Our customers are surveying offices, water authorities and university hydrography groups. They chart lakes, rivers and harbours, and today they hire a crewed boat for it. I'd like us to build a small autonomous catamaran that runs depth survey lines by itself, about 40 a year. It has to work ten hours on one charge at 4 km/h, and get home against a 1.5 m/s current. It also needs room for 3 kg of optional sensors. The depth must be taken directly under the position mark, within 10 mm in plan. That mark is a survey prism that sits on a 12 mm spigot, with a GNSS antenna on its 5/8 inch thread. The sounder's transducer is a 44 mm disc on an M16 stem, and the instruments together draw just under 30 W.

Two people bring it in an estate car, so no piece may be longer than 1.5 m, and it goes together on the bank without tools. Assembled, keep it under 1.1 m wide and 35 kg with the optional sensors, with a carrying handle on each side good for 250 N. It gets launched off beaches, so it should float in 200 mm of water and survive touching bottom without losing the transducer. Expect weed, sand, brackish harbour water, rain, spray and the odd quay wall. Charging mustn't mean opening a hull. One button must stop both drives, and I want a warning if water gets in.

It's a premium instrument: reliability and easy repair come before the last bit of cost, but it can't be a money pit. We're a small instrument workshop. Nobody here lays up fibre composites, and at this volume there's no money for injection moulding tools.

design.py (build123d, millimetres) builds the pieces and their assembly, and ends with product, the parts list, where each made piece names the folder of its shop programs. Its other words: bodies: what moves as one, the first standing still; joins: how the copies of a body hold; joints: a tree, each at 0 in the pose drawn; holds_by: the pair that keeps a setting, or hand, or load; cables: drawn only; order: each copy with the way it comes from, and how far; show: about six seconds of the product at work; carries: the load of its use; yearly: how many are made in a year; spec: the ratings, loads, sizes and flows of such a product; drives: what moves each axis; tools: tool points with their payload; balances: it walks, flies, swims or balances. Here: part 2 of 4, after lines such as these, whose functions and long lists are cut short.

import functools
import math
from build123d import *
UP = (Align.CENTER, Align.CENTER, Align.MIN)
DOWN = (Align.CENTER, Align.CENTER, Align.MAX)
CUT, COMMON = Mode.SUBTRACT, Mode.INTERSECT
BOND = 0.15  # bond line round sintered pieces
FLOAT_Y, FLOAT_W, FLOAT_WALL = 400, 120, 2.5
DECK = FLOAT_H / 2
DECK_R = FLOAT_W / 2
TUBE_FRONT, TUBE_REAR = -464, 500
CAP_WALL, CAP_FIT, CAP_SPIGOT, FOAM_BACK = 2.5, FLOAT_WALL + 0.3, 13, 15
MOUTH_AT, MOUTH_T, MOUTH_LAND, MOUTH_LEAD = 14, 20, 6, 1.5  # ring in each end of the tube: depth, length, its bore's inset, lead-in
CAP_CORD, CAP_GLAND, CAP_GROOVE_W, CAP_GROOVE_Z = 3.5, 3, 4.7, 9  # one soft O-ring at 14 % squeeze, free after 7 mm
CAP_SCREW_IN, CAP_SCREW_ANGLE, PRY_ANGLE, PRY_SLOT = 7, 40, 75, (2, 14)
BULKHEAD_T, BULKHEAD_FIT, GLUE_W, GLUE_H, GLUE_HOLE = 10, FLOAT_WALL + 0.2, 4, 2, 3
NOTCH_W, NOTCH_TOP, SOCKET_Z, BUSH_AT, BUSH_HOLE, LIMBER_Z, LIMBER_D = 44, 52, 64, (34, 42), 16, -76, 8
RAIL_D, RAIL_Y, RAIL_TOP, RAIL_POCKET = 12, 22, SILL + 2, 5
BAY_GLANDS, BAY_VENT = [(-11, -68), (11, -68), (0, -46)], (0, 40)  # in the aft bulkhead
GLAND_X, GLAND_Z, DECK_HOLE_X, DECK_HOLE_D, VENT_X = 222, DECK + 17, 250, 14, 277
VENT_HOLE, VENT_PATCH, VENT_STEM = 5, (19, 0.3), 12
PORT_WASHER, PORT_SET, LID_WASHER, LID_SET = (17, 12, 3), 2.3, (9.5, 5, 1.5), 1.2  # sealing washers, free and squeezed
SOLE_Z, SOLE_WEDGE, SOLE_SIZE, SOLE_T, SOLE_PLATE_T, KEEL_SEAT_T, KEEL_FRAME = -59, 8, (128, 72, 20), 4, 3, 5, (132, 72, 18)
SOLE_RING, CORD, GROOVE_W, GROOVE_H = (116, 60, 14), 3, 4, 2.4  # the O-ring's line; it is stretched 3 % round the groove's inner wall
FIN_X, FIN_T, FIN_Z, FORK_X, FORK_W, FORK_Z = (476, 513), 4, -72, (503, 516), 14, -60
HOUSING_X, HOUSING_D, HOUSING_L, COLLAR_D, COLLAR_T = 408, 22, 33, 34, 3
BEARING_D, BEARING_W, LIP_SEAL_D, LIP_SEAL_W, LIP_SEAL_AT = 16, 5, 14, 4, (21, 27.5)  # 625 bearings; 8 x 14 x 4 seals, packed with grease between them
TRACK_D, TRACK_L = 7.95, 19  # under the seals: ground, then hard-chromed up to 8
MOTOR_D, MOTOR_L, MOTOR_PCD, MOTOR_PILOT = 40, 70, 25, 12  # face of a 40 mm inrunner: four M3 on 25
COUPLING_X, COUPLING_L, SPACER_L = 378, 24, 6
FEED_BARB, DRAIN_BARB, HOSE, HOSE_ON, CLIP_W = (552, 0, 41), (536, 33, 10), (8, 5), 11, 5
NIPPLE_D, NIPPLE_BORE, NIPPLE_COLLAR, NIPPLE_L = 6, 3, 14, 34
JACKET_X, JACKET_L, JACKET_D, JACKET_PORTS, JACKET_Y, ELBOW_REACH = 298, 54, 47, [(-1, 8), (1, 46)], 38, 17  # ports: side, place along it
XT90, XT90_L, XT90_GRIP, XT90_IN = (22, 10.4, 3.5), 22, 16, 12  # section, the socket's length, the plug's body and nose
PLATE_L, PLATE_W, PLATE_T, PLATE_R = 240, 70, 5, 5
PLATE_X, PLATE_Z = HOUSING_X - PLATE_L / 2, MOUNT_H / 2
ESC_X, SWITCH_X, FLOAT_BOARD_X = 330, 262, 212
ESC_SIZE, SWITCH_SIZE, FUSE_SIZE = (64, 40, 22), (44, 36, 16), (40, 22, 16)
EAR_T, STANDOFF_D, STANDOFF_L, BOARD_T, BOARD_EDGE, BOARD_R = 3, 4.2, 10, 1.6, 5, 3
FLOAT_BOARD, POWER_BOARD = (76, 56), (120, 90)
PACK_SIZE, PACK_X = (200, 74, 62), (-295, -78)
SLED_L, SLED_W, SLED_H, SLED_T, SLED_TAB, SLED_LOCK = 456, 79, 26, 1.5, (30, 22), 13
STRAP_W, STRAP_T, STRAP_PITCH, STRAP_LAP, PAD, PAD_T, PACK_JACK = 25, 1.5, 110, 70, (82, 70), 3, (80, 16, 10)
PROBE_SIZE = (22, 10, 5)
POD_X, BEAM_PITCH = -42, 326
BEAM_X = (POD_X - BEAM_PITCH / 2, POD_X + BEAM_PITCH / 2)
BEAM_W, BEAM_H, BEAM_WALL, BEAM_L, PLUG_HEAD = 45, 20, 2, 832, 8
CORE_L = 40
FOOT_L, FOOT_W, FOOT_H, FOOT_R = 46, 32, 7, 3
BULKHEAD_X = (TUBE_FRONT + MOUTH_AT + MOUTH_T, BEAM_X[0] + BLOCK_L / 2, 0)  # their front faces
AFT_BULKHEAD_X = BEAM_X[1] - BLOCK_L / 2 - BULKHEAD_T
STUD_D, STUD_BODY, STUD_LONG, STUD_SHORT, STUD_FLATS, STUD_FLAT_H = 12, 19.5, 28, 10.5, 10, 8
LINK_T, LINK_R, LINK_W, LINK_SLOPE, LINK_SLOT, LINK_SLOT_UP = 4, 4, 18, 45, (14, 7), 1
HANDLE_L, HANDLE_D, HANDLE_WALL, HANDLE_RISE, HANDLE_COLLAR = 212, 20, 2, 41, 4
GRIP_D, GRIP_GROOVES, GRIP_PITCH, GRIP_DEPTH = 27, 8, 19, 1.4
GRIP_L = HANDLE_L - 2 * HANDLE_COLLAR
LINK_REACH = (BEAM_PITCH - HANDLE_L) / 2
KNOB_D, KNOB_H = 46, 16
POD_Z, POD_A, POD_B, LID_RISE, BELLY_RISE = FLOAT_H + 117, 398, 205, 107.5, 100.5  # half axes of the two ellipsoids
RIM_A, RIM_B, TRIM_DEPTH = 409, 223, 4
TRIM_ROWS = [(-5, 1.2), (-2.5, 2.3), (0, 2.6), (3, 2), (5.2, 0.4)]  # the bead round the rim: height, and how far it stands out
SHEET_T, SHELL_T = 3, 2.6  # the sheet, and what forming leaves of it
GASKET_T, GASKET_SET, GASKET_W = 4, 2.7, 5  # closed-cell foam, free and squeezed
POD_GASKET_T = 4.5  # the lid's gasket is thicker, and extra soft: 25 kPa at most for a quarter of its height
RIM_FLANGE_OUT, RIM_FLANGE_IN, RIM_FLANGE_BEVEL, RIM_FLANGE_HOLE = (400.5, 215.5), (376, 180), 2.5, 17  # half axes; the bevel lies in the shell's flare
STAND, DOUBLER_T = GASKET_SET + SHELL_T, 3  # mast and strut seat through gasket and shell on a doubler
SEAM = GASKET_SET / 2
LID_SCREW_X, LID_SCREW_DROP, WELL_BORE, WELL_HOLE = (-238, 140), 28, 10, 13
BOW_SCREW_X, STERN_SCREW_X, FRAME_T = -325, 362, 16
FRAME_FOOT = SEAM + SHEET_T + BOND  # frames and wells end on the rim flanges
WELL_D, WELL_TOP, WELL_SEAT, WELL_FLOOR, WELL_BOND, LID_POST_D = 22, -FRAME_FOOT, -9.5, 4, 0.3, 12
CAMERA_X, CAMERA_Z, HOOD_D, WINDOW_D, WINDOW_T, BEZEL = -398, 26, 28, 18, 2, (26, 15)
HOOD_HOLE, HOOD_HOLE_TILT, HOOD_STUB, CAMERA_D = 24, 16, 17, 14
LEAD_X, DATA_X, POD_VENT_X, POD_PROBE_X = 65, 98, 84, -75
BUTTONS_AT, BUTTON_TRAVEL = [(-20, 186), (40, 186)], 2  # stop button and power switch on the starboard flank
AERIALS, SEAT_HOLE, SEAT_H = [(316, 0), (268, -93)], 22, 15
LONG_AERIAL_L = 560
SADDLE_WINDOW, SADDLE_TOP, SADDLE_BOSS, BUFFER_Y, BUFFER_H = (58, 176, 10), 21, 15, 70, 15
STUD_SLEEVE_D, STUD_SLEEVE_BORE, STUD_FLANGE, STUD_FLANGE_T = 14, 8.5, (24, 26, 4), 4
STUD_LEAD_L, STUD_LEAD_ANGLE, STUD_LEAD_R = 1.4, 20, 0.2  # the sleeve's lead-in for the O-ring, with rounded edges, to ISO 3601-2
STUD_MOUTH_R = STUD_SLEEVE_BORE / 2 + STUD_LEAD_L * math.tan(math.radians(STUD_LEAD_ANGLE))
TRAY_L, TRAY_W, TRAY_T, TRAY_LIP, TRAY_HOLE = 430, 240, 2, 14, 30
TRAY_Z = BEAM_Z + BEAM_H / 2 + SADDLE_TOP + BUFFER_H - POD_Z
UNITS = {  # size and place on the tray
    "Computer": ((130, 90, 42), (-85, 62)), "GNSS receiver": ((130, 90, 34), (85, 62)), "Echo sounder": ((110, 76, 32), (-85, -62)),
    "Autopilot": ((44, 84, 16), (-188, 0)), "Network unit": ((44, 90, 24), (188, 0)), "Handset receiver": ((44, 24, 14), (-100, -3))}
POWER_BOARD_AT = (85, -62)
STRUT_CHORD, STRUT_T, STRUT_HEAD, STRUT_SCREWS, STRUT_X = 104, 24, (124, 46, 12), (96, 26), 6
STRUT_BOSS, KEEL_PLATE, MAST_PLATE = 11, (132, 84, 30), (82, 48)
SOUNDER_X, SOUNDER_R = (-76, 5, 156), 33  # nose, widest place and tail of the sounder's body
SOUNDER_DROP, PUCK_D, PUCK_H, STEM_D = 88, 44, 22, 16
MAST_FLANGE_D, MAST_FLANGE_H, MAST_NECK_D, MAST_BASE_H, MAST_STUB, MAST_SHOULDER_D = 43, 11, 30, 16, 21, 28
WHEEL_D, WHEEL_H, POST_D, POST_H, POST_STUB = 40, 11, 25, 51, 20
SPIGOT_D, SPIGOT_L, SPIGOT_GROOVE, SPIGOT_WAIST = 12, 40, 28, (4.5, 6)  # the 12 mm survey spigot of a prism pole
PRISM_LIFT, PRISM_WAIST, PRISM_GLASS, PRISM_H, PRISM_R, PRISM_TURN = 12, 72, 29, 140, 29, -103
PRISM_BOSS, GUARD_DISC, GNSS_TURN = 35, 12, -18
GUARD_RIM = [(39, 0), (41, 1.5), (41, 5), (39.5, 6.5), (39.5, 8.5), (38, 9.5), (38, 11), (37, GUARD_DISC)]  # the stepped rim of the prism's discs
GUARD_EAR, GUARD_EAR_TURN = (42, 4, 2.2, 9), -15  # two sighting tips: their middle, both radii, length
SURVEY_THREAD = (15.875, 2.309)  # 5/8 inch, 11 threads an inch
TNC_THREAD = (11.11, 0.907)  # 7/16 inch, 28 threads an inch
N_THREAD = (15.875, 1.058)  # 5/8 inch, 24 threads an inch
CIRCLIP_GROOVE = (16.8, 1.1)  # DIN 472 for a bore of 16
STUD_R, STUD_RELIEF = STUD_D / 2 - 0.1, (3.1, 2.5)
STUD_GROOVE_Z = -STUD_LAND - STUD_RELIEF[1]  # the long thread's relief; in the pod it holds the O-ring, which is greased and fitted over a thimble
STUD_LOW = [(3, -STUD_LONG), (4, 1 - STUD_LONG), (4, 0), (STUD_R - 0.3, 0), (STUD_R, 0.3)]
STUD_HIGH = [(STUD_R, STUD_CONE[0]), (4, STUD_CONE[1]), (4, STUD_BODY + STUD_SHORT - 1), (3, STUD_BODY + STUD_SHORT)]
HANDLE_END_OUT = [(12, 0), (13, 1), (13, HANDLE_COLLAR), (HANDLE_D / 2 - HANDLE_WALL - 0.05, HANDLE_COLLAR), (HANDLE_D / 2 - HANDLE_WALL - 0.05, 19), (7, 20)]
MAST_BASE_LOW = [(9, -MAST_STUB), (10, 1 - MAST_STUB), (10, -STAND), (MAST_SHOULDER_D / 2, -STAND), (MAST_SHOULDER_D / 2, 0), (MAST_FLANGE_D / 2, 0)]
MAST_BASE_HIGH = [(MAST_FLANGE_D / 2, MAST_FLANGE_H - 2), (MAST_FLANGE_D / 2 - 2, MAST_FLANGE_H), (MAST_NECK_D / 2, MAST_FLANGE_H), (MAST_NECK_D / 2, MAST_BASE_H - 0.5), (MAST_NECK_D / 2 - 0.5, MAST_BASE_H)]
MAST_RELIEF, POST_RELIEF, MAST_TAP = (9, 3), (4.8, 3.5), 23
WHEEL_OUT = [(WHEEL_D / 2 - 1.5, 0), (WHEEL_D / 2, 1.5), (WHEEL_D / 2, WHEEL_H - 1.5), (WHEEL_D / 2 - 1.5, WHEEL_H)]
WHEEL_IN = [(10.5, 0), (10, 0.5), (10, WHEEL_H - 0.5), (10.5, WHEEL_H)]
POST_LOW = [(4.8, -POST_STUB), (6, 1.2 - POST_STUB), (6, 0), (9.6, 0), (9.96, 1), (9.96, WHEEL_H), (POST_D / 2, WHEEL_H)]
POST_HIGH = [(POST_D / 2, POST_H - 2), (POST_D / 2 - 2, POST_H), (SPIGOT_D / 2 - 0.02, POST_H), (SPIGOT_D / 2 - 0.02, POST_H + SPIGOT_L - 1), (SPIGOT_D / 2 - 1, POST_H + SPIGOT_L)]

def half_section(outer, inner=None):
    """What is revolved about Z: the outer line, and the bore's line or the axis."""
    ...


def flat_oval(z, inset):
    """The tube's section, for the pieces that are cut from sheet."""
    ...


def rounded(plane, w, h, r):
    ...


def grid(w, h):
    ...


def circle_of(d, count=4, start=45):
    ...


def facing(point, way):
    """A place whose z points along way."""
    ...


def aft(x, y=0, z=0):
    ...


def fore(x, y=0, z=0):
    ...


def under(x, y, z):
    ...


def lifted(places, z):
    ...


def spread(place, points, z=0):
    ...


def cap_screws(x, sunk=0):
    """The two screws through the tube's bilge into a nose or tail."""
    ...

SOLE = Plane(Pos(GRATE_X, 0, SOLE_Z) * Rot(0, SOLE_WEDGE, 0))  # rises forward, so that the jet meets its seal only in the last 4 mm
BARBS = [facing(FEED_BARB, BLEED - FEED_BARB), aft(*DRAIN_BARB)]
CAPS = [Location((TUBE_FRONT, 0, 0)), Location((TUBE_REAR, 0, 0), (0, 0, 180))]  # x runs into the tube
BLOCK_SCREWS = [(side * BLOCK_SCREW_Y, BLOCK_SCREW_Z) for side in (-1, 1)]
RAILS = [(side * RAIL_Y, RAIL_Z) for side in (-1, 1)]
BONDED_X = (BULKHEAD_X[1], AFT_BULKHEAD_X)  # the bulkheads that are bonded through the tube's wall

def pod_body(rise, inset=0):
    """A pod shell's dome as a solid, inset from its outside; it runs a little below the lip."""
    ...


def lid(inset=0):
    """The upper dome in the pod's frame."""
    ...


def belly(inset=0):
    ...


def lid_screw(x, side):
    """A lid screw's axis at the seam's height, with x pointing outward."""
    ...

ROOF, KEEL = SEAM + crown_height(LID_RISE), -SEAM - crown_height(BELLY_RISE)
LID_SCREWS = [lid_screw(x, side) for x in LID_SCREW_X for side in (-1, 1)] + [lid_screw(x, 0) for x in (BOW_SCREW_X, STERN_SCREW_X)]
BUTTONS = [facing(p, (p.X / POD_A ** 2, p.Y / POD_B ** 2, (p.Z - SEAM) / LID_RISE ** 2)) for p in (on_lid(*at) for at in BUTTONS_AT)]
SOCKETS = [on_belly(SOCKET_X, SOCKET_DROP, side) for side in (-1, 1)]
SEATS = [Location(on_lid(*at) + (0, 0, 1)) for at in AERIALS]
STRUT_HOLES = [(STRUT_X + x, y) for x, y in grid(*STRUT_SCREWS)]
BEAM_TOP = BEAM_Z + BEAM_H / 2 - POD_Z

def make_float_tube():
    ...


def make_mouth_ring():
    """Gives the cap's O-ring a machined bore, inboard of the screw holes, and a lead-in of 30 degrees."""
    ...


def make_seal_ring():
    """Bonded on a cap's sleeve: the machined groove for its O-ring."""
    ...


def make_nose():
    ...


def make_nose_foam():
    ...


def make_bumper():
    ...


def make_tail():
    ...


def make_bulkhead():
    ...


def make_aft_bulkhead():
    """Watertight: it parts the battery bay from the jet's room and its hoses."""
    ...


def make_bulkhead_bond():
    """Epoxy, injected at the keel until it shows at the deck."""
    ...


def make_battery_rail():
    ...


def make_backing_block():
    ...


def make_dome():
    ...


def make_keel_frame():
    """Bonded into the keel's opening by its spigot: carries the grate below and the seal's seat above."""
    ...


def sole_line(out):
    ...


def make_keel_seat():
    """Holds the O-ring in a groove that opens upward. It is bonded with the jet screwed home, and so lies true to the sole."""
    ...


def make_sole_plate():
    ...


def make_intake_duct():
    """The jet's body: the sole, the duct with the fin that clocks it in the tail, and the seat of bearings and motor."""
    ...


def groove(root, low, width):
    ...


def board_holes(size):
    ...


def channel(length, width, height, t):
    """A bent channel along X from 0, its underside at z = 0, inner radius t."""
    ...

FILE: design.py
def make_stud():
    with BuildPart() as p:
        revolve(half_section(STUD_LOW + STUD_HIGH), Axis.Z)
        for z in (STUD_GROOVE_Z, STUD_BODY):
            revolve(half_section([(5, z), (5, z + STUD_RELIEF[1])], [(STUD_RELIEF[0], z), (STUD_RELIEF[0], z + STUD_RELIEF[1])]), Axis.Z, mode=CUT)
        with Locations(*[(0, side * (STUD_FLATS / 2 + 1), STUD_BODY / 2) for side in (-1, 1)]):
            Box(STUD_D, 2, STUD_FLAT_H, mode=CUT)
    return p.part


# The link's underside: along the foot, up the slope, up the ear. Its two bends turn the same way.
LINK_BEND = LINK_R + LINK_T
LINK_HEEL = FOOT_L / 2 + 5
LINK_SLANT = (LINK_REACH - LINK_HEEL - LINK_BEND) / math.cos(math.radians(LINK_SLOPE))
LINK_EAR = HANDLE_RISE - LINK_BEND - LINK_SLANT * math.sin(math.radians(LINK_SLOPE))


def make_handle_link():
    slope = math.radians(LINK_SLOPE)
    knee = Vector(LINK_HEEL + LINK_BEND * math.sin(slope), 0, LINK_BEND * (1 - math.cos(slope)))
    slant = Plane(origin=knee, x_dir=(math.cos(slope), 0, math.sin(slope)), z_dir=(-math.sin(slope), 0, math.cos(slope)))
    ear = Plane(origin=(LINK_REACH, 0, HANDLE_RISE - LINK_EAR), x_dir=(0, 0, 1), z_dir=(-1, 0, 0))
    with BuildPart() as p:
        with BuildSketch():
            RectangleRounded(FOOT_L, FOOT_W, FOOT_R)
            Rectangle(LINK_HEEL, LINK_W, align=(Align.MIN, Align.CENTER))
            Circle(4.25, mode=CUT)
        with BuildSketch(slant):
            Rectangle(LINK_SLANT, LINK_W, align=(Align.MIN, Align.CENTER))
            with Locations((LINK_SLANT / 2 + LINK_SLOT_UP, 0)):
                SlotOverall(*LINK_SLOT, mode=CUT)
        with BuildSketch(ear):
            Rectangle(LINK_EAR, LINK_W, align=(Align.MIN, Align.CENTER))
            with Locations((LINK_EAR, 0)):
                Circle(LINK_W / 2)
                Circle(4.25, mode=CUT)
        extrude(amount=LINK_T)
        for plane, run, angle in ((Plane.XY, LINK_HEEL, LINK_SLOPE), (slant, LINK_SLANT, 90 - LINK_SLOPE)):
            with BuildSketch(Plane(origin=plane.from_local_coords((run, 0, LINK_T / 2)), x_dir=(0, 1, 0), z_dir=plane.x_dir)):
                Rectangle(LINK_W, LINK_T)
            revolve(axis=Axis(plane.from_local_coords((run, 0, LINK_BEND)), (0, -1, 0)), revolution_arc=angle)
    return p.part


def make_handle_tube():
    with BuildPart() as p:
        Cylinder(HANDLE_D / 2, GRIP_L)
        Hole(HANDLE_D / 2 - HANDLE_WALL)
    return p.part


def make_handle_end():
    with BuildPart() as p:
        revolve(half_section(HANDLE_END_OUT), Axis.Z)
        Hole(4)
    return p.part


def make_grip(bore=HANDLE_D):
    r, first = GRIP_D / 2, -GRIP_GROOVES * GRIP_PITCH / 2
    with BuildPart() as p:
        with BuildSketch(Plane.XZ):
            with BuildLine():
                Polyline((r, first), (r, -GRIP_L / 2), (bore / 2, -GRIP_L / 2), (bore / 2, GRIP_L / 2), (r, GRIP_L / 2), (r, -first))
                for k in range(2 * GRIP_GROOVES):
                    ends = [(r - GRIP_DEPTH * (n % 2), first + n * GRIP_PITCH / 2) for n in (k, k + 1)]
                    Spline(*ends, tangents=[(0, 1), (0, 1)])
            make_face()
        revolve(axis=Axis.Z)
    return p.part


def make_beam():
    with BuildPart() as p:
        with BuildSketch(Plane.XZ):
            SlotOverall(BEAM_W, BEAM_H)
            SlotOverall(BEAM_W - 2 * BEAM_WALL, BEAM_H - 2 * BEAM_WALL, mode=CUT)
        extrude(amount=BEAM_L / 2, both=True)
        with GridLocations(0, FLOAT_Y, 1, 3):
            Hole(STUD_D / 2)
    return p.part


def make_beam_plug():
    """Closes the beam, and keeps the knob from crushing it."""
    with BuildPart() as p:
        with BuildSketch():
            SlotOverall(BEAM_W, BEAM_H)
        extrude(amount=PLUG_HEAD)
        fillet(p.edges().group_by(Axis.Z)[-1], 4)
        with BuildSketch():
            SlotOverall(BEAM_W - 2 * (BEAM_WALL + BOND), BEAM_H - 2 * (BEAM_WALL + BOND))
        extrude(amount=2 * FLOAT_Y - BEAM_L)
        chamfer(p.edges().group_by(Axis.Z)[0], 1)
        with Locations(facing((0, 0, FLOAT_Y - BEAM_L / 2), (0, 1, 0))):
            Hole(STUD_D / 2 + 0.3)
    return p.part


def make_beam_core():  # keeps the middle knob from crushing the beam
    with BuildPart() as p:
        with BuildSketch(Plane.XZ):
            SlotOverall(BEAM_W - 2 * (BEAM_WALL + BOND), BEAM_H - 2 * (BEAM_WALL + BOND))
        extrude(amount=CORE_L / 2, both=True)
        chamfer(p.edges().group_by(Axis.Y)[0] + p.edges().group_by(Axis.Y)[-1], 1)
        Hole(STUD_D / 2 + 0.3)
    return p.part


# ---- Pod
def shell(rise):
    with BuildPart() as p:
        add(pod_body(rise))
        with BuildSketch():
            Ellipse(RIM_A, RIM_B)
        extrude(amount=SHELL_T)
        add(pod_body(rise, SHELL_T), mode=CUT)
        Box(3 * RIM_A, 3 * RIM_B, 20, align=DOWN, mode=CUT)
    return p.part


CAMERA_BORE = fore(-383, 0, CAMERA_Z - SEAM) * Rot(-HOOD_HOLE_TILT, 0, 0)
LID_HOLES = [((0, 0), MAST_SHOULDER_D + 1), ((LEAD_X, 0), 11.5), ((DATA_X, 0), 16.2)]
LID_BORES = [Pos(0, 0, -SEAM) * place for place in BUTTONS]
BELLY_HOLES = [((STRUT_X, 0), STEM_D + 0.5), ((POD_VENT_X, 0), 12.2)] + [(at, STRUT_BOSS + 1) for at in STRUT_HOLES]


def make_upper_shell():
    with BuildPart() as p:
        add(shell(LID_RISE))
        for at, d in LID_HOLES + [(at, SEAT_HOLE) for at in AERIALS]:
            with Locations(at):
                Hole(d / 2)
        with Locations(CAMERA_BORE):
            Hole(HOOD_HOLE / 2, 25)
        with Locations(*LID_BORES):
            Hole(6.1, 6)
    return p.part


BELLY_BORES = [under(0, 0, -SEAM).inverse() * place for place in SOCKETS]
WELLS_AT = [(place.position.X, place.position.Y) for place in LID_SCREWS]


def make_lower_shell():
    """Drawn dome up, as it is formed."""
    with BuildPart() as p:
        add(shell(BELLY_RISE))
        for at, d in BELLY_HOLES + [(at, WELL_HOLE) for at in WELLS_AT]:
            with Locations(at):
                Hole(d / 2)
        for side in (-1, 1):
            extrude(rounded(Plane(origin=(side * BEAM_PITCH / 2, 0, 30)), *SADDLE_WINDOW), BELLY_RISE, mode=CUT)
        with Locations(*BELLY_BORES):
            Hole(6.1, 6)
    return p.part


def make_pod_gasket():
    with BuildPart() as p:
        with BuildSketch():
            Ellipse(RIM_A, RIM_B)
            Ellipse(RIM_A - GASKET_W, RIM_B - GASKET_W, mode=CUT)
        extrude(amount=POD_GASKET_T)
    return p.part


FLANK_POSTS = WELLS_AT[:4]


def make_rim_flange():
    """Bonded into each shell with gap-filling methacrylate, flush with the lip: keeps the flanks from bowing off the gasket between the lid screws."""
    with BuildPart() as p:
        with BuildSketch():
            Ellipse(*RIM_FLANGE_OUT)
        extrude(amount=SHEET_T)
        chamfer(p.edges().sort_by(Axis.Z)[-1], RIM_FLANGE_BEVEL)
        with BuildSketch():
            Ellipse(*RIM_FLANGE_IN)
        extrude(amount=SHEET_T, mode=CUT)
        with Locations(*FLANK_POSTS):
            Hole(RIM_FLANGE_HOLE / 2)
    return p.part


def make_rim_trim():
    """Bonded to the lid's lip; it hangs over the seam as a skirt, and lifts off with the lid."""
    with BuildPart() as p:
        add(Solid.make_loft([Wire.make_ellipse(RIM_A + out, RIM_B + out, Plane.XY.offset(z)) for z, out in TRIM_ROWS]))
        for out, top in ((-TRIM_DEPTH, 10), (0, SEAM + SHELL_T), (0.3, SEAM)):
            with BuildSketch(Plane.XY.offset(top)):
                Ellipse(RIM_A + out, RIM_B + out)
            extrude(amount=-20, mode=CUT)
    return p.part


def make_saddle():
    """Bonded into the lower shell from below: seats the beam outside, carries the tray inside."""
    x, (w, h, r) = BEAM_PITCH / 2, SADDLE_WINDOW
    with BuildPart() as room:
        add(belly(-BOND))
        extrude(rounded(Plane(origin=(x, 0, KEEL - 10)), w - 0.6, h - 0.6, r), 70, mode=CUT)
    with BuildPart() as p:
        extrude(rounded(Plane(origin=(x - 16, 0, BEAM_TOP + SADDLE_BOSS)), w + 48, h + 18, 16), -40)
        add(belly(-2.5), mode=COMMON)
        with BuildSketch(Plane.XZ):  # the cheek that the beam lies against
            Polygon((x - 10, BEAM_TOP + 6), (x - 56, BEAM_TOP + 6), (x - 56, BEAM_TOP - 10), (x - 28, BEAM_TOP - 17), (x - 10, BEAM_TOP - 17), align=None)
        extrude(amount=76, both=True)
        add(room.part, mode=CUT)
        with BuildSketch(Plane.XZ):
            with Locations((x, BEAM_TOP - 20)):
                RectangleRounded(BEAM_W + 0.4, 40, BEAM_H / 2)
        extrude(amount=h, both=True, mode=CUT)
        for side in (-1, 1):
            extrude(rounded(Plane(origin=(x, side * 37, BEAM_TOP + 5)), w - 10, 42, 5), 20, mode=CUT)
            with Locations((x, side * BUFFER_Y, BEAM_TOP + SADDLE_TOP)):
                Cylinder(9, 8, align=DOWN)
                Hole(2.5, 10)
        with Locations((x, 0, 0)):
            Hole(STUD_SLEEVE_D / 2 + BOND, 120)
        length, width, corner = STUD_FLANGE
        extrude(rounded(Plane(origin=(x, 0, BEAM_TOP + STUD_FLANGE_T + BOND)), length + 2 * BOND, width + 2 * BOND, corner + BOND), -2 * STUD_FLANGE_T, mode=CUT)
    return p.part


def make_stud_sleeve():
    """Takes the stud's preload through the saddle; its flange is keyed there against turning."""
    with BuildPart() as p:
        extrude(rounded(Plane.XY, *STUD_FLANGE), STUD_FLANGE_T)
        Cylinder(STUD_SLEEVE_D / 2, SADDLE_BOSS, align=UP)
        Hole(STUD_SLEEVE_BORE / 2)
        Cone(STUD_MOUTH_R, STUD_SLEEVE_BORE / 2, STUD_LEAD_L, align=UP, mode=CUT)
        fillet(p.faces().filter_by(GeomType.CONE).edges().filter_by(GeomType.CIRCLE), STUD_LEAD_R)
    return p.part


def lid_well(place):
    """Bonded into the lower shell: sinks an upright lid screw, and centres and stops the lid's post."""
    depth, r = BELLY_RISE, LID_POST_D / 2 + 0.2
    with BuildPart() as neck:
        Cylinder(WELL_HOLE / 2 - BOND, depth, align=DOWN)
        add(belly().moved(place.inverse()), mode=COMMON)
    with BuildPart() as p:
        Cylinder(WELL_D / 2, depth, align=DOWN)
        add(belly(SHELL_T + WELL_BOND).moved(place.inverse()), mode=COMMON)
        add(neck.part)
        split(bisect_by=Plane.XY.offset(WELL_TOP), keep=Keep.BOTTOM)
        with Locations((0, 0, WELL_TOP)):
            CounterSinkHole(r, r + 2, WELL_TOP - WELL_SEAT, 80)
        with Locations((0, 0, WELL_SEAT - WELL_FLOOR)):
            Cylinder(WELL_BORE / 2, depth, align=DOWN, mode=CUT)
        Hole(2.75, depth)
    return p.part


def make_front_well():
    return lid_well(LID_SCREWS[1])


def make_rear_well():
    return lid_well(LID_SCREWS[3])


def make_bow_well():
    return lid_well(LID_SCREWS[4])


def make_stern_well():
    return lid_well(LID_SCREWS[5])


def lid_post():
    """Reaches from the lid into a well, with the hole for an insert. Posts are bonded with the lid shut, so the wells place them."""
    with BuildPart() as p:
        with Locations((0, 0, WELL_SEAT)):
            Cylinder(LID_POST_D / 2, LID_RISE, align=UP)
            chamfer(p.edges().sort_by(Axis.Z)[0], 0.8)
            Cylinder(3, 10, align=UP, mode=CUT)
    return p.part


def lid_frame(x):
    """An arch bonded into the upper shell, with a post at each end."""
    size, post = math.sqrt(1 - (x / POD_A) ** 2), lid_post()
    with BuildPart() as p:
        with Locations((x, 0, FRAME_FOOT)):
            Box(FRAME_T, 2 * (POD_B * size - 3), LID_RISE, align=UP)
        with BuildSketch(Plane.YZ.offset(x)):
            Ellipse(POD_B * size - 21, LID_RISE * size - 15)
        extrude(amount=FRAME_T, both=True, mode=CUT)
        with Locations(lid_screw(x, -1).position, lid_screw(x, 1).position):
            add(post)
        add(under_lid(), mode=COMMON)
    return p.part


@functools.cache
def under_lid():
    """The room for what is bonded into the lid, and for its posts below the seam."""
    with BuildPart() as p:
        add(lid(SHELL_T + BOND))
        with BuildSketch():
            Ellipse(POD_A - SHELL_T, POD_B - SHELL_T)
        extrude(amount=2 * WELL_SEAT)
    return p.part


def make_bow_post():
    post = lid_post()
    with BuildPart() as p:
        with Locations((BOW_SCREW_X, 0, 0)):
            Cylinder(WELL_D, LID_RISE, align=UP)
        add(lid(SHELL_T + 4), mode=CUT)
        add(post.moved(Location((BOW_SCREW_X, 0, 0))))
        add(under_lid(), mode=COMMON)
    return p.part


def make_front_frame():
    return lid_frame(LID_SCREW_X[0])


def make_rear_frame():
    return lid_frame(LID_SCREW_X[1])


def aerial_seat(place, bore, flange, *posts):
    """Gives a rod antenna's socket a level face in the sloping shell, and spreads its load."""
    with BuildPart() as p:
        Cylinder(flange / 2, flange)
        add(lid(SHELL_T + 4).moved(place.inverse()), mode=CUT)
        with Locations((0, 0, -SEAT_H)):
            Cylinder(SEAT_HOLE / 2 + 4, SEAT_H + 10, align=UP)
        for post in posts:
            add(post.moved(place.inverse()))
        add(under_lid().moved(place.inverse()), mode=COMMON)
        Cylinder(SEAT_HOLE / 2 - BOND, SEAT_H - 1, align=DOWN)
        Cylinder(SEAT_HOLE / 2 - BOND, 12, align=UP, mode=CUT)
        Hole(bore / 2 + 0.2)
    return p.part


def make_long_aerial_seat():
    return aerial_seat(SEATS[0], N_THREAD[0], 116, lid_post().moved(Location((STERN_SCREW_X, 0, 0))))  # with the lid's stern post


def make_short_aerial_seat():
    return aerial_seat(SEATS[1], TNC_THREAD[0], 44)


HOOD_L = 44


def make_camera_hood():
    with BuildPart() as p:
        Cylinder(HOOD_D / 2, HOOD_L, align=UP)
        add(lid(-BOND).moved(aft(CAMERA_X, 0, CAMERA_Z).inverse()), mode=CUT)
        Cylinder(HOOD_STUB / 2, HOOD_L, align=UP)
        Hole(CAMERA_D / 2 + BOND)
        Hole(WINDOW_D / 2 + BOND, WINDOW_T)
    return p.part


def ring(outer, inner, t):
    with BuildPart() as p:
        Cylinder(outer / 2, t, align=UP)
        if inner:
            Hole(inner / 2)
    return p.part


def make_camera_window():
    return ring(WINDOW_D, 0, WINDOW_T)


def make_camera_bezel():
    return ring(*BEZEL, WINDOW_T)


def make_mast_gasket():
    return ring(MAST_FLANGE_D + 2, MAST_SHOULDER_D + 0.5, GASKET_T)


def make_mast_plate():
    with BuildPart() as p:
        with BuildSketch():
            Ellipse(*MAST_PLATE)
            Circle(10.25, mode=CUT)
            with Locations((LEAD_X, 0)):
                Circle(5.75, mode=CUT)
        extrude(amount=DOUBLER_T)
    return p.part


def make_keel_plate():
    with BuildPart() as p:
        extrude(rounded(Plane.XY, *KEEL_PLATE), DOUBLER_T)
        Hole(STEM_D / 2 + 0.25)
        with Locations(*grid(*STRUT_SCREWS)):
            Hole(2.75)
    return p.part


def unit_feet(size):
    return grid(size[0] - 16, size[1] - 16) if min(size[:2]) > 50 else [(k * (size[0] / 2 - 8), 0) if size[0] > size[1] else (0, k * (size[1] / 2 - 8)) for k in (-1, 1)]


TRAY_SCREWS = [(at[0] + x, at[1] + y) for size, at in UNITS.values() for x, y in unit_feet(size)]
TRAY_STANDOFFS = [(POWER_BOARD_AT[0] + x, POWER_BOARD_AT[1] + y) for x, y in board_holes(POWER_BOARD)]
TRAY_BUFFERS = grid(BEAM_PITCH, 2 * BUFFER_Y)

def make_tray():
    with BuildPart() as p:
        add(channel(TRAY_L, TRAY_W, TRAY_LIP, TRAY_T).moved(Location((-TRAY_L / 2, 0, 0))))
        for places, d in ((TRAY_SCREWS, 3.4), (TRAY_STANDOFFS, STANDOFF_D), (TRAY_BUFFERS, 4.5), ([(0, 0)], TRAY_HOLE)):
            with Locations(*places):
                Hole(d / 2)
    return p.part


def sounder_body(inset):
    """A teardrop about X: an ellipse ahead of its widest place, an arc behind."""
    nose, widest, tail = SOUNDER_X
    r, tip = SOUNDER_R - inset, tail - 7 * inset
    with BuildPart() as p:
        with BuildSketch(Plane.XZ):
            with BuildLine():
                front = EllipticalCenterArc((widest, 0), widest - nose - inset, r, 90, arc_size=90)
                TangentArc(front @ 0, (tip, 2), tangent=(1, 0))
                Polyline((tip, 2), (tip, 0), front @ 1)
            make_face()
        revolve(axis=Axis.X)
    return p.part.rotate(Axis.X, 130).moved(Location((0, 0, -SOUNDER_DROP)))


PUCK_Z = -SOUNDER_DROP - SOUNDER_R


def make_strut():
    with BuildPart() as p:
        extrude(rounded(Plane.XY, *STRUT_HEAD[:2], 14), -STRUT_HEAD[2])
        for inset, mode, top in ((0, Mode.ADD, -2), (3, CUT, -STRUT_HEAD[2])):
            with BuildSketch(Plane.XY.offset(top)):
                Ellipse(STRUT_CHORD / 2 - 2 * inset, STRUT_T / 2 - inset)
            extrude(amount=-SOUNDER_DROP - top, mode=mode)
            add(sounder_body(inset), mode=mode)
        with BuildSketch():
            SlotOverall(60, STEM_D + 0.6)
        extrude(amount=-STRUT_HEAD[2] - 1, mode=CUT)
        with Locations((0, 0, PUCK_Z - 1)):  # well for the transducer
            Cylinder(PUCK_D / 2 + 4, PUCK_H + 5, align=UP)
            Hole(PUCK_D / 2 + BOND, PUCK_H)
            Hole(STEM_D / 2 + 0.3, PUCK_H + 6)
        with Locations(*grid(*STRUT_SCREWS)):
            Cylinder(STRUT_BOSS / 2, STAND, align=UP)
            with Locations((0, 0, STAND)):
                Hole(3, 11)
    return p.part


def make_strut_gasket():
    with BuildPart() as p:
        extrude(rounded(Plane.XY, *STRUT_HEAD[:2], 14), GASKET_T)
        Hole(STEM_D / 2 + 0.25)
        with Locations(*grid(*STRUT_SCREWS)):
            Hole(STRUT_BOSS / 2)
    return p.part


# ---- Mast
def make_mast_base():
    with BuildPart() as p:
        revolve(half_section(MAST_BASE_LOW + MAST_BASE_HIGH), Axis.Z)
        revolve(groove(MAST_RELIEF[0], -STAND - MAST_RELIEF[1], MAST_RELIEF[1]), Axis.Z, mode=CUT)
        with Locations((0, 0, MAST_BASE_H)):
            Hole(6, MAST_TAP)
            Hole(5.1, MAST_TAP + 5)
    return p.part


def make_mast_wheel():
    with BuildPart() as p:
        revolve(half_section(WHEEL_OUT, WHEEL_IN), Axis.Z)
    return p.part


def make_mast_post():
    with BuildPart() as p:
        revolve(half_section(POST_LOW + POST_HIGH), Axis.Z)
        revolve(groove(POST_RELIEF[0], -POST_RELIEF[1], POST_RELIEF[1]), Axis.Z, mode=CUT)
        revolve(groove(SPIGOT_WAIST[0], POST_H + SPIGOT_GROOVE - SPIGOT_WAIST[1] / 2, SPIGOT_WAIST[1]), Axis.Z, mode=CUT)
    return p.part


# ---- Standard parts
KEY = {2.5: 2, 3: 2.5, 4: 3, 5: 4, 8: 6}  # hexagon sockets
NUTS = {6: (10, 7), 8: (13, 9.2), 12: (18, 6), 16: (24, 8), 20: (30, 10), TNC_THREAD[0]: (14, 3.2), N_THREAD[0]: (19, 3.2)}  # across flats, height


@functools.cache
def cap_screw(d, length):
    with BuildPart() as p:
        Cylinder(max(0.75 * d + 0.5 * (d > 2.5), 2.25), d, align=UP)
        chamfer(p.edges().sort_by(Axis.Z)[-1], 0.1 * d)
        Cylinder(d / 2, length, align=DOWN)
        with BuildSketch(Plane.XY.offset(d)):
            RegularPolygon(KEY[d] / 2, 6, major_radius=False)
        extrude(amount=-0.55 * d, mode=CUT)
    return p.part


@functools.cache
def button_screw(d, length):
    r, h = (7 if d == 8 else 0.95 * d), 0.55 * d
    with BuildPart() as p:
        with BuildSketch(Plane.XZ):
            with BuildLine():
                Polyline((0.4 * r, h), (0, h), (0, -length), (d / 2, -length), (d / 2, 0), (r, 0), (r, 0.15 * h))
                RadiusArc((0.4 * r, h), (r, 0.15 * h), 1.1 * r)
            make_face()
        revolve(axis=Axis.Z)
        with BuildSketch(Plane.XY.offset(h)):
            RegularPolygon(0.3 * d, 6, major_radius=False)
        extrude(amount=-0.6 * h, mode=CUT)
    return p.part


@functools.cache
def nut(d):
    flats, h = NUTS[d]
    with BuildPart() as p:
        with BuildSketch():
            RegularPolygon(flats / 2, 6, major_radius=False)
        extrude(amount=h)
        revolve(half_section([(flats / 2 - 0.1, 0), (0.6 * flats, 0.2 * h), (0.6 * flats, 0.8 * h), (flats / 2 - 0.1, h)], [(d / 2, 0), (d / 2, h)]), Axis.Z, mode=COMMON)
    return p.part


def turned(outer, inner=None):
    with BuildPart() as p:
        revolve(half_section(outer, inner), Axis.Z)
    return p.part


@functools.cache
def insert(d, length):
    return turned([(d / 2 + 0.5, -length), (d / 2 + 0.5, 0)], [(d / 2, -length), (d / 2, 0)])


THUMB_L = 12


def make_thumb_screw():
    return turned([(2.5, -THUMB_L), (2.5, 0), (9.5, 0), (10, 0.5), (10, 3.5), (9.5, 4)])


def make_bearing_outer():
    return turned([(BEARING_D / 2, 0), (BEARING_D / 2, BEARING_W)], [(6.4, 0), (6.4, 0.3), (4.3, 0.3), (4.3, BEARING_W - 0.3), (6.4, BEARING_W - 0.3), (6.4, BEARING_W)])


def make_circlip():
    with BuildPart() as p:
        Cylinder(CIRCLIP_GROOVE[0] / 2, 1, align=UP)
        Hole(6.5)
        with Locations((7, 0, 0)):
            Box(4, 3.5, 4, mode=CUT)
    return p.part


def make_lip_seal():
    r, out = TRACK_D / 2, LIP_SEAL_D / 2
    return turned([(out, 0), (out, LIP_SEAL_W)], [(r + 0.5, 0), (r + 0.5, 1.6), (r, 2.6), (r, 3.1), (r + 1.2, 3.4), (r + 1.4, 1.2), (out - 0.8, 1.2), (out - 0.8, LIP_SEAL_W)])


def o_ring(bore, cord):
    with BuildPart() as p:
        Torus((bore + cord) / 2, cord / 2)
    return p.part


def laid_ring(path, cord):
    """A round O-ring as it lies in a groove that isn't round."""
    with BuildPart() as p:
        with BuildSketch(Plane(origin=path @ 0, z_dir=path % 0)):
            Circle(cord / 2)
        sweep(path=path)
    return p.part


def make_cap_ring():
    return laid_ring(flat_oval(0, MOUTH_LAND + CAP_GLAND - CAP_CORD / 2).wire(), CAP_CORD)


def make_sole_ring():
    return laid_ring(sole_line(0).wire(), CORD)


def make_knob():
    with BuildPart() as p:
        with BuildSketch(Plane.XY.offset(2)) as s:
            Circle(KNOB_D / 2)
            with PolarLocations(KNOB_D / 2 + 8, 7):
                Circle(10.5, mode=CUT)
            fillet(s.vertices(), 3)
        extrude(amount=KNOB_H - 2)
        revolve(half_section([(KNOB_D / 2 - 3, 2), (KNOB_D / 2 + 0.5, 5), (KNOB_D / 2 + 0.5, KNOB_H - 4), (KNOB_D / 2 - 3, KNOB_H - 1), (8, KNOB_H)]), Axis.Z, mode=COMMON)
        Cylinder(12, 2, align=UP)
        Hole(4, 12.5)
    return p.part


# ---- Bought units in the floats
def make_motor_stator():
    with BuildPart() as p:
        revolve(half_section([(MOTOR_D / 2 - 1, -MOTOR_L), (MOTOR_D / 2, 1 - MOTOR_L), (MOTOR_D / 2, 0), (MOTOR_PILOT / 2 - 0.02, 0), (MOTOR_PILOT / 2 - 0.02, 2)]), Axis.Z)
        revolve(half_section([(2.53, 2 - MOTOR_L), (2.53, 8.95 - MOTOR_L), (9.5, 8.95 - MOTOR_L), (9.5, -8.95), (2.53, -8.95), (2.53, 2)]), Axis.Z, mode=CUT)
        with Locations(*circle_of(MOTOR_PCD)):
            Hole(1.5, 8)
    return p.part


def make_motor_rotor():
    return turned([(2.5, 3 - MOTOR_L), (2.5, 9 - MOTOR_L), (9, 9 - MOTOR_L), (9, -9), (2.5, -9), (2.5, 25)])


CLAMPS = [facing((5, 2.5, z), (0, 1, 0)) for z in (4, COUPLING_L - 4)]  # a screw across the slit of each hub


def make_coupling():
    folds = [(r, z + dz) for z in range(8, 16, 2) for r, dz in ((6, 0), (7.6, 1))]
    with BuildPart() as p:
        revolve(half_section([(8, 0), (8, 7.5), (6, 7.5), *folds, (6, 16), (6, 16.5), (8, 16.5), (8, COUPLING_L)], [(2.5, 0), (2.5, COUPLING_L)]), Axis.Z)
        for place in CLAMPS:
            with Locations((2, 0, place.position.Z)):
                Box(7, 0.8, 8, align=(Align.MIN, Align.CENTER, Align.CENTER), mode=CUT)
            with Locations(place):
                Cylinder(2.4, 8, align=UP, mode=CUT)
                Hole(1.35, 2.5)
                Hole(1.25, 10)
    return p.part


def make_water_jacket():
    """Double-walled, so that no water touches the motor, with two elbows that point aft."""
    bore, out = MOTOR_D / 2 + 0.05, JACKET_D / 2
    stubs = [facing((side * JACKET_Y, 0, z), (side, 0, 0)) for side, z in JACKET_PORTS]
    nipples = [(side * JACKET_Y, 0, z) for side, z in JACKET_PORTS]
    with BuildPart() as p:
        Cylinder(out, JACKET_L, align=UP)
        with Locations(*lifted(stubs, 4)):
            Cylinder(4, JACKET_Y, align=DOWN)
        with Locations(*nipples):
            Cylinder(2.5, ELBOW_REACH, align=UP)
            with Locations((0, 0, ELBOW_REACH)):
                Cone(3, 2.4, 4, align=DOWN)
        Hole(bore)
        revolve(half_section([(out - 0.6, 2), (out - 0.6, JACKET_L - 2)], [(bore + 0.5, 2), (bore + 0.5, JACKET_L - 2)]), Axis.Z, mode=CUT)
        with Locations(*lifted(stubs, 2)):
            Cylinder(2, JACKET_Y - out + 3.5, align=DOWN, mode=CUT)
        with Locations(*nipples):
            Cylinder(NIPPLE_BORE / 2, ELBOW_REACH, align=UP, mode=CUT)
    return p.part


def eared(size, ears):
    """A potted module with screw ears."""
    with BuildPart() as p:
        Box(*size, align=UP)
        fillet(p.edges().filter_by(Axis.Z), 3)
        for x, y in ears:
            extrude(rounded(Plane(origin=(x, y - math.copysign(2, y), 0)), 11, 13, 3), EAR_T)
        with Locations(*ears):
            Hole(1.7)
    return p.part


def make_pack():
    with BuildPart() as p:
        Box(*PACK_SIZE, align=UP)
        fillet(p.edges(), 3)
        with Locations((PACK_JACK[0], 0, PACK_SIZE[2])):
            Box(PACK_JACK[1], XT90[0], PACK_JACK[2], align=UP)  # its XT90 socket with the plug in it
    return p.part


def make_fuse():
    with BuildPart() as p:
        Box(*FUSE_SIZE, align=UP)
        fillet(p.edges().filter_by(Axis.Z), 3)
    return p.part


def make_pack_pad():
    with BuildPart() as p:
        extrude(rounded(Plane.XY, *PAD, 5), PAD_T)
    return p.part


def xt90_nose(grip=0):
    return rounded(Plane.XY, XT90[0] - 3 + grip, XT90[1] - 3 + grip, 2)


def make_power_socket():
    with BuildPart() as p:
        extrude(rounded(Plane.XY, *XT90), -XT90_L)
        extrude(xt90_nose(), -XT90_IN - 0.5, mode=CUT)
    return p.part


def make_power_plug():
    with BuildPart() as p:
        extrude(rounded(Plane.XY, *XT90), XT90_GRIP)
        extrude(xt90_nose(0.04), -XT90_IN)
    return p.part


HOSE_ENDS = [(fore(JACKET_X + z + ELBOW_REACH, side * JACKET_Y), barb) for (side, z), barb in zip(JACKET_PORTS, BARBS)]


def hose(ends, *through):
    """From an elbow of the jacket to a nipple in the tail, pushed on at both ends."""
    (start, leaves), (end, arrives) = [[(place * Pos(0, 0, z)).position for z in (HOSE_ON, -3)] for place in ends]
    with BuildPart() as p:
        with BuildLine():
            Line(start, leaves)
            Spline(leaves, *through, arrives, tangents=[leaves - start, end - arrives])
            Line(arrives, end)
        with BuildSketch(Plane(origin=start, z_dir=leaves - start)):
            Circle(HOSE[0] / 2)
            Circle(HOSE[1] / 2, mode=CUT)
        sweep()
    return p.part


def make_feed_hose():
    return hose(HOSE_ENDS[0], (375, -39, 2), (430, -38, 12), (480, -22, 42), (520, -4, 49))


def make_drain_hose():
    return hose(HOSE_ENDS[1], (430, 38, 3))


def make_strap():
    with BuildPart() as p:
        with BuildSketch(Plane.YZ):
            with Locations((0, PACK_SIZE[2] / 2)):
                RectangleRounded(SLED_W + 2 * STRAP_T, PACK_SIZE[2] + 2 * STRAP_T, 3)
                RectangleRounded(SLED_W, PACK_SIZE[2], 1.5, mode=CUT)
        extrude(amount=STRAP_W / 2, both=True)
        with Locations((0, 0, PACK_SIZE[2] + STRAP_T)):
            Box(STRAP_W, STRAP_LAP, STRAP_T, align=UP)  # where it lies double
    return p.part


def make_leak_probe():
    with BuildPart() as p:
        Box(*PROBE_SIZE, align=UP)
        fillet(p.edges().filter_by(Axis.Z), 2)
    return p.part


def make_vent_patch():
    d, t = VENT_PATCH
    with BuildPart() as p:
        Cylinder(d / 2, 4)
        with Locations(aft(0, 0, -DECK_R)):
            Cylinder(DECK_R + t, 2 * d, mode=COMMON)
            Cylinder(DECK_R, 2 * d, mode=CUT)
    return p.part


def make_cable_bush():
    return turned([(BUSH_HOLE / 2 - 0.05, -BULKHEAD_T - 1), (BUSH_HOLE / 2 - 0.05, 0), (BUSH_HOLE / 2 + 2, 0), (BUSH_HOLE / 2 + 2, 2)], [(6.6, -BULKHEAD_T - 1), (6.6, 2)])


def make_bay_gland():
    with BuildPart() as p:
        revolve(half_section([(6, -8), (6, 5.5), (8.4, 5.5), (8.4, 16), (6, 22)]), Axis.Z)
        with BuildSketch():
            RegularPolygon(7.5, 6, major_radius=False)
        extrude(amount=3.5)
        Hole(3)
    return p.part


def make_vent():
    return turned([(6, -VENT_STEM), (6, 0), (8.5, 0), (8.5, 4.5), (7, 6)])


GLAND_L = 40


def make_gland():
    spiral = [(r - (z - 20) / 14, z + dz) for z in range(20, GLAND_L - 2, 4) for r, dz in ((7, 0), (7, 2.2), (5.6, 2.4), (5.6, 3.8))]
    with BuildPart() as p:
        revolve(half_section([(6, -8), (6, 5), (8.2, 5), (8.2, 14), (7, 19), *spiral, (5.4, GLAND_L)], [(3.5, -8), (3.5, GLAND_L)]), Axis.Z)
        with BuildSketch():
            RegularPolygon(7.5, 6, major_radius=False)
            Circle(3.5, mode=CUT)
        extrude(amount=3.5)
    return p.part


# ---- Bought units on the pod
def unit_socket(name, k):
    """The k-th of the five sockets on top of a unit, in its own frame."""
    (l, w, h), step = UNITS[name][0], (k - 2) / 5.2
    return Vector(step * l, 0, h + 4) if l > w else Vector(0, step * w, h + 4)


def make_unit(name):
    size = UNITS[name][0]
    with BuildPart() as p:
        Box(*size, align=UP)
        fillet(p.edges().filter_by(Axis.Z), 4)
        if size[2] > 30:  # cooling ribs
            with Locations(*[(0, side * y, size[2]) for side in (-1, 1) for y in range(12, size[1] // 2 - 4, 7)]):
                Box(size[0] - 12, 3.5, 8, mode=CUT)
        with Locations(*[unit_socket(name, k) for k in range(5)]):
            Cylinder(4, 4, align=DOWN)
        with Locations(*unit_feet(size)):
            Hole(1.5, 7)
    return p.part


def make_buffer():
    with BuildPart() as p:
        revolve(half_section([(2, -8), (2, 0), (7.5, 0), (7.5, 2), (6.5, BUFFER_H / 2), (7.5, BUFFER_H - 2), (7.5, BUFFER_H)]), Axis.Z)
        with Locations((0, 0, BUFFER_H)):
            Hole(2, 7)
    return p.part


STEM_TOP = STAND + DOUBLER_T + 12 - PUCK_Z


def make_transducer():
    return turned([(PUCK_D / 2 - 1, 0), (PUCK_D / 2, 1), (PUCK_D / 2, PUCK_H), (STEM_D / 2, PUCK_H), (STEM_D / 2, STEM_TOP)])


CAMERA_L = 48


def make_camera():
    return turned([(CAMERA_D / 2, 0), (CAMERA_D / 2, CAMERA_L - 3), (5, CAMERA_L)], [(5, 0), (3.5, 3), (0, 2), (0, CAMERA_L)])


COAX_SHANK, PLUG_ON, PLUG_L, BOOT_L = 22, 4, 54, 46


def coax_socket(thread, flange):
    """A bulkhead jack with the same thread on both sides."""
    r = thread[0] / 2
    return turned([(r, -COAX_SHANK), (r, 0), (flange / 2, 0), (flange / 2, 1.5), (r + 1, PLUG_ON), (r, PLUG_ON), (r, PLUG_ON + 7)])


def coax_nut(thread, top):
    return [(thread[0] / 2, 0), (thread[0] / 2, 8), (0, 8), (0, top)]


def make_lead_plug():
    return turned([(7.5, 0), (7.5, 10), (6.5, 13)], coax_nut(TNC_THREAD, 13))


def make_lead_boot():
    ribs = [(r - z / 19, z + dz) for z in range(6, BOOT_L - 3, 5) for r, dz in ((5.8, 0), (5.8, 2.6), (4.9, 3), (4.9, 4.6))]
    return turned([(5.6, 0), *ribs, (3.2, BOOT_L)])


def make_long_aerial():
    ribs = [(r, z + dz) for z in range(26, 56, 3) for r, dz in ((8.6, 0), (9.5, 1), (9.5, 2))]  # the sprung foot between its two sleeves
    return turned([(9.2, 0), (9.8, 1), (9.8, 21), (9.2, 22), (9.8, 23), (9.8, 25), *ribs, (8.6, 56), (9.8, 57), (9.8, 88), (8.3, 91), (8, LONG_AERIAL_L - 4), (5, LONG_AERIAL_L)], coax_nut(N_THREAD, LONG_AERIAL_L))


def make_short_aerial():
    return turned([(7, 0), (7, 14), (5.2, 16), (5.2, 22), (6, 24), (4.4, 96), (2.8, 100), (2.5, 282), (3.8, 284), (3.8, 298), (2.5, 300)], coax_nut(TNC_THREAD, 300))


def make_float_socket():
    return turned([(6, -13), (6, 0), (10, 0), (10, 1), (8.5, PLUG_ON), (6, PLUG_ON), (6, PLUG_ON + 8)])


def make_float_plug():
    return turned([(8, 0), (8, 12), (6.5, 14), (9, 20), (9, 32), (6, 42), (6.5, 44), (5.5, 46), (6, 49), (4.8, PLUG_L)], [(6, 0), (6, 9), (0, 9), (0, PLUG_L)])


DATA_SHANK, DATA_FACE, BUTTON_SHANK = 28, 4.5, 24


def make_data_socket():
    return turned([(6.5, -DATA_SHANK), (6.5, -14), (8, -14), (8, 0), (13.5, 0), (14, 1.5), (13, 4), (10, DATA_FACE)])


def make_dust_cap():
    return turned([(9.5, 0), (9.5, 6.5), (8.5, 8), (3.5, 8.5), (3, 10), (1.5, 11)])


def make_button():
    return turned([(5, -BUTTON_SHANK), (5, -13), (6, -13), (6, 0), (9, 0), (9, 1.5), (8, 3)], [(0, -BUTTON_SHANK), (0, -4), (4.5, -4), (4.5, 3)])


def make_button_cap(d):
    return turned([(4.45, BUTTON_TRAVEL - 4), (4.45, 5.5), (d / 2, 5.5), (d / 2, 7), (d / 2 - 3, 8)])


def prism_corners(turn, z):
    return [(x, y, z) for x, y in circle_of(2 * PRISM_R, 3, PRISM_TURN + turn)]


def make_prism_glass():
    with BuildPart() as p:
        ConvexPolyhedron(prism_corners(0, PRISM_WAIST) + prism_corners(60, PRISM_WAIST + PRISM_GLASS))
    return p.part


def prism_guard(turn, face, end):
    """A rubber guard: three facets from the glass to a disc with two ears."""
    way = math.copysign(1, end - face)
    disc = end - way * GUARD_DISC
    with BuildPart() as p:
        with BuildSketch(Plane.XY.offset(face)):
            RegularPolygon(PRISM_R + 2, 3, rotation=PRISM_TURN + turn)
        with BuildSketch(Plane.XY.offset(disc)):
            RegularPolygon(2.3 * PRISM_R, 3, rotation=PRISM_TURN + turn)
        loft(ruled=True)
        revolve(half_section([(PRISM_R - 1, face), (39, disc)]), Axis.Z, mode=COMMON)
        revolve(half_section([(r, disc + way * z) for r, z in GUARD_RIM]), Axis.Z)
        with Locations(Location((0, 0, disc + way * 4), (0, 0, GUARD_EAR_TURN))), PolarLocations(GUARD_EAR[0], 2):
            Cone(*GUARD_EAR[1:], rotation=(0, 90, 0))
    return p.part


def make_prism_foot():
    with BuildPart() as p:
        add(prism_guard(0, PRISM_WAIST, PRISM_BOSS))
        Cylinder(15.5, PRISM_BOSS, align=UP)
        Hole(SPIGOT_D / 2, SPIGOT_L - PRISM_LIFT)
        with Locations(facing((0, 16, SPIGOT_GROOVE - PRISM_LIFT), (0, 1, 0))):
            Hole(2.5, 14)  # for its locking screw
    return p.part


def make_prism_head():
    with BuildPart() as p:
        add(prism_guard(60, PRISM_WAIST + PRISM_GLASS, PRISM_H))
        with Locations((0, 0, PRISM_H)):
            Cylinder(SURVEY_THREAD[0] / 2, 14, align=UP)
    return p.part


GNSS_BASE_H, GNSS_JACK = 37, (0, 54)
GNSS_CONE, GNSS_RIBS, GNSS_RIB = [(23, 6), (46, GNSS_BASE_H)], 8, (2.5, 1.5)  # the ribs' width and height
RADOME_R, RADOME_H, RADOME_HEM, RADOME_SIDE, RADOME_DRAFT, RADOME_BLENDS = 75, 32, 7, 143, 20, (14, 6.5)


def make_gnss_base():
    (neck, low), (rim, high) = GNSS_CONE
    with BuildPart() as p:
        revolve(half_section([(neck, 0), *GNSS_CONE]), Axis.Z)
        with BuildSketch(Plane.XZ):
            Polygon((neck - 1, low), (neck, low), (rim + GNSS_RIB[1], high - 1), (rim + GNSS_RIB[1], high), (rim - 1, high), align=None)
        rib = extrude(amount=GNSS_RIB[0] / 2, both=True, mode=Mode.PRIVATE)
        with PolarLocations(0, GNSS_RIBS, 180 / GNSS_RIBS):
            add(rib)
        Cylinder(SURVEY_THREAD[0] / 2, 16, align=UP, mode=CUT)
    return p.part


def make_gnss_radome():
    """A round cushion with four leaning flats, all edges blended."""
    corner = Plane.XZ.rotated((0, 0, 45))
    with BuildPart() as p:
        with BuildSketch(corner):
            with BuildLine():
                crown = EllipticalCenterArc((0, GNSS_BASE_H + RADOME_HEM), RADOME_R, RADOME_H - RADOME_HEM, 0, arc_size=90)
                Polyline(crown @ 1, (0, GNSS_BASE_H), (RADOME_R, GNSS_BASE_H), crown @ 0)
            make_face()
        revolve(axis=Axis.Z)
        with BuildSketch(Plane.XY.offset(GNSS_BASE_H)):
            Rectangle(RADOME_SIDE, RADOME_SIDE)
        extrude(amount=RADOME_H + 1, taper=RADOME_DRAFT, mode=COMMON)
        flats = p.faces().filter_by(GeomType.PLANE).sort_by(Axis.Z)[1:]
        fillet([edge for edge in flats.edges() if edge.center().Z > GNSS_BASE_H + 0.1], RADOME_BLENDS[0])
        fillet(p.faces().sort_by(Axis.Z)[0].edges(), RADOME_BLENDS[1])
        with Locations((*GNSS_JACK, GNSS_BASE_H)):
            Cylinder(5, 8, align=DOWN)  # its socket
    return p.part


# ---- Places
FLOATS = [Location((0, side * FLOAT_Y, DECK)) for side in (-1, 1)]  # port, starboard
POD = Location((POD_X, 0, POD_Z))
FEET = [Location((x, 0, DECK), (0, 0, turn)) for x, turn in zip(BEAM_X, (0, 180))]
HANDLE_Z = DECK + FOOT_H + HANDLE_RISE
HANDLE_ENDS = [aft(POD_X - HANDLE_L / 2, 0, HANDLE_Z), fore(POD_X + HANDLE_L / 2, 0, HANDLE_Z)]
PLATE = Location((PLATE_X, 0, PLATE_Z))
ESC, SWITCH = Location((ESC_X, 0, PLATE_Z + PLATE_T)), under(SWITCH_X, 0, PLATE_Z)
FLOAT_PCB = Location((FLOAT_BOARD_X, 0, PLATE_Z + STANDOFF_L))
PACK_Z = RAIL_TOP + SLED_T + PAD_T
PACKS = [Location((x, 0, PACK_Z)) for x in PACK_X]
PROBES = [fore(AFT_BULKHEAD_X, 0, LIMBER_Z - 2),  # in the bilge of the battery bay, and on the duct's fin
          Plane(origin=(FIN_X[0] + PROBE_SIZE[0] / 2, FIN_T / 2, FIN_Z + PROBE_SIZE[1] / 2), x_dir=(1, 0, 0), z_dir=(0, 1, 0)).location]
POWER_SOCKETS = [fore(BULKHEAD_X[0] - 4, 0, SOCKET_Z), fore(HOUSING_X - PLATE_L, 0, PLATE_Z - XT90[1] / 2)]  # for the packs, and on the jet
BUSHES = [fore(x) * Pos(*BUSH_AT) for x in BULKHEAD_X[1:]]
MOUTHS = [fore(TUBE_FRONT + MOUTH_AT), aft(TUBE_REAR - MOUTH_AT)]
SEAL_RINGS = [aft(TUBE_FRONT + CAP_SPIGOT), fore(TUBE_REAR - CAP_SPIGOT)]
CAP_SCREWS = cap_screws(TUBE_FRONT + CAP_SCREW_IN) + cap_screws(TUBE_REAR - CAP_SCREW_IN)
LID_POSTS = [place * under(0, 0, WELL_SEAT) for place in LID_SCREWS]
POD_STUDS = [under(side * BEAM_PITCH / 2, 0, BEAM_TOP) for side in (-1, 1)]
TRAY = Location((0, 0, TRAY_Z))
ON_TRAY = {name: Location((*at, TRAY_Z + TRAY_T)) for name, (size, at) in UNITS.items()}
POWER_PCB = Location((*POWER_BOARD_AT, TRAY_Z + STANDOFF_L))
POD_PROBE = Location((POD_PROBE_X, 0, KEEL + SHELL_T), (0, 0, 90))  # on the belly's flat floor, ahead of the keel plate
STRUT = Location((STRUT_X, 0, KEEL - GASKET_SET))
PUCK = STRUT * Pos(0, 0, PUCK_Z - 1)
HOOD = aft(CAMERA_X, 0, CAMERA_Z)
COAX = [Location((LEAD_X, 0, ROOF)), *SEATS]
PORTS = [place * Pos(0, 0, PORT_SET) for place in (*SOCKETS, under(POD_VENT_X, 0, KEEL), *BUTTONS)]  # both float sockets, the vent and both buttons, on their washers
DATA = Location((DATA_X, 0, ROOF))
MAST = Location((0, 0, ROOF + GASKET_SET))
POST = MAST * Pos(0, 0, MAST_BASE_H)
PRISM = POST * Pos(0, 0, POST_H + PRISM_LIFT)
GNSS = PRISM * Pos(0, 0, PRISM_H) * Rot(0, 0, GNSS_TURN)
FLIP = Rot(180, 0, 0)
SOCKET_NUT_SAG = 0.6  # the nut's rim meets the hollow shell first


def in_floats(piece, *places):
    return [side * place * piece for side in FLOATS for place in places]


def in_pod(piece, *places):
    return [POD * place * piece for place in places]


if __name__ == "__main__":
    stud, knob, thumb_screw, standoff = make_stud(), make_knob(), make_thumb_screw(), ring(STANDOFF_D, 3, STANDOFF_L)
    here, vent, button, probe = Location(), make_vent(), make_button(), make_leak_probe()
    assembly = Compound(children=[
        *in_floats(make_float_tube(), here),  # Float tube
        *in_floats(make_mouth_ring(), *MOUTHS),  # Mouth ring
        *in_floats(make_nose(), CAPS[0]),  # Nose
        *in_floats(make_nose_foam(), CAPS[0]),  # Nose foam
        *in_floats(make_bumper(), CAPS[0]),  # Bumper
        *in_floats(make_seal_ring(), *SEAL_RINGS),  # Seal ring
        *in_floats(make_cap_ring(), *lifted(SEAL_RINGS, CAP_GROOVE_Z)),  # Cap ring
        *in_floats(make_tail(), here),  # Tail
        *in_floats(insert(4, 8), *lifted(CAP_SCREWS, -3.2)),  # Cap insert
        *in_floats(button_screw(4, 10), *CAP_SCREWS),  # Cap screw
        *in_floats(make_bulkhead(), *map(fore, BULKHEAD_X)),  # Bulkhead
        *in_floats(make_aft_bulkhead(), fore(AFT_BULKHEAD_X)),  # Aft bulkhead
        *in_floats(make_bulkhead_bond(), *map(fore, BONDED_X)),  # Bulkhead bond
        *in_floats(make_battery_rail(), *spread(aft(BULKHEAD_X[0]), RAILS)),  # Battery rail
        *in_floats(make_cable_bush(), *BUSHES),  # Cable bush
        *in_floats(make_bay_gland(), *spread(aft(AFT_BULKHEAD_X + BULKHEAD_T), BAY_GLANDS)),  # Bay gland
        *in_floats(vent, fore(AFT_BULKHEAD_X, *BAY_VENT)),  # Vent
        *in_floats(make_backing_block(), *lifted(FEET, -FLOAT_WALL)),  # Backing block
        *in_floats(cap_screw(4, 20), *spread(aft(BONDED_X[0] + BULKHEAD_T), BLOCK_SCREWS), *spread(fore(BONDED_X[1]), BLOCK_SCREWS)),  # Block screw
        *in_floats(make_dome(), here),  # Cable dome
        *in_floats(make_gland(), fore(GLAND_X, 0, GLAND_Z)),  # Cable gland
        *in_floats(make_vent_patch(), Pos(VENT_X, 0, DECK)),  # Vent patch
        *in_floats(make_keel_frame(), here),  # Keel frame
        *in_floats(make_keel_seat(), SOLE.location),  # Keel seat
        *in_floats(make_sole_ring(), SOLE.location * Pos(0, 0, CORD / 2 - GROOVE_H)),  # Sole ring
        *in_floats(make_sole_plate(), SOLE.location * Pos(0, 0, SOLE_PLATE_T)),  # Sole plate
        *in_floats(make_intake_duct(), here),  # Intake duct
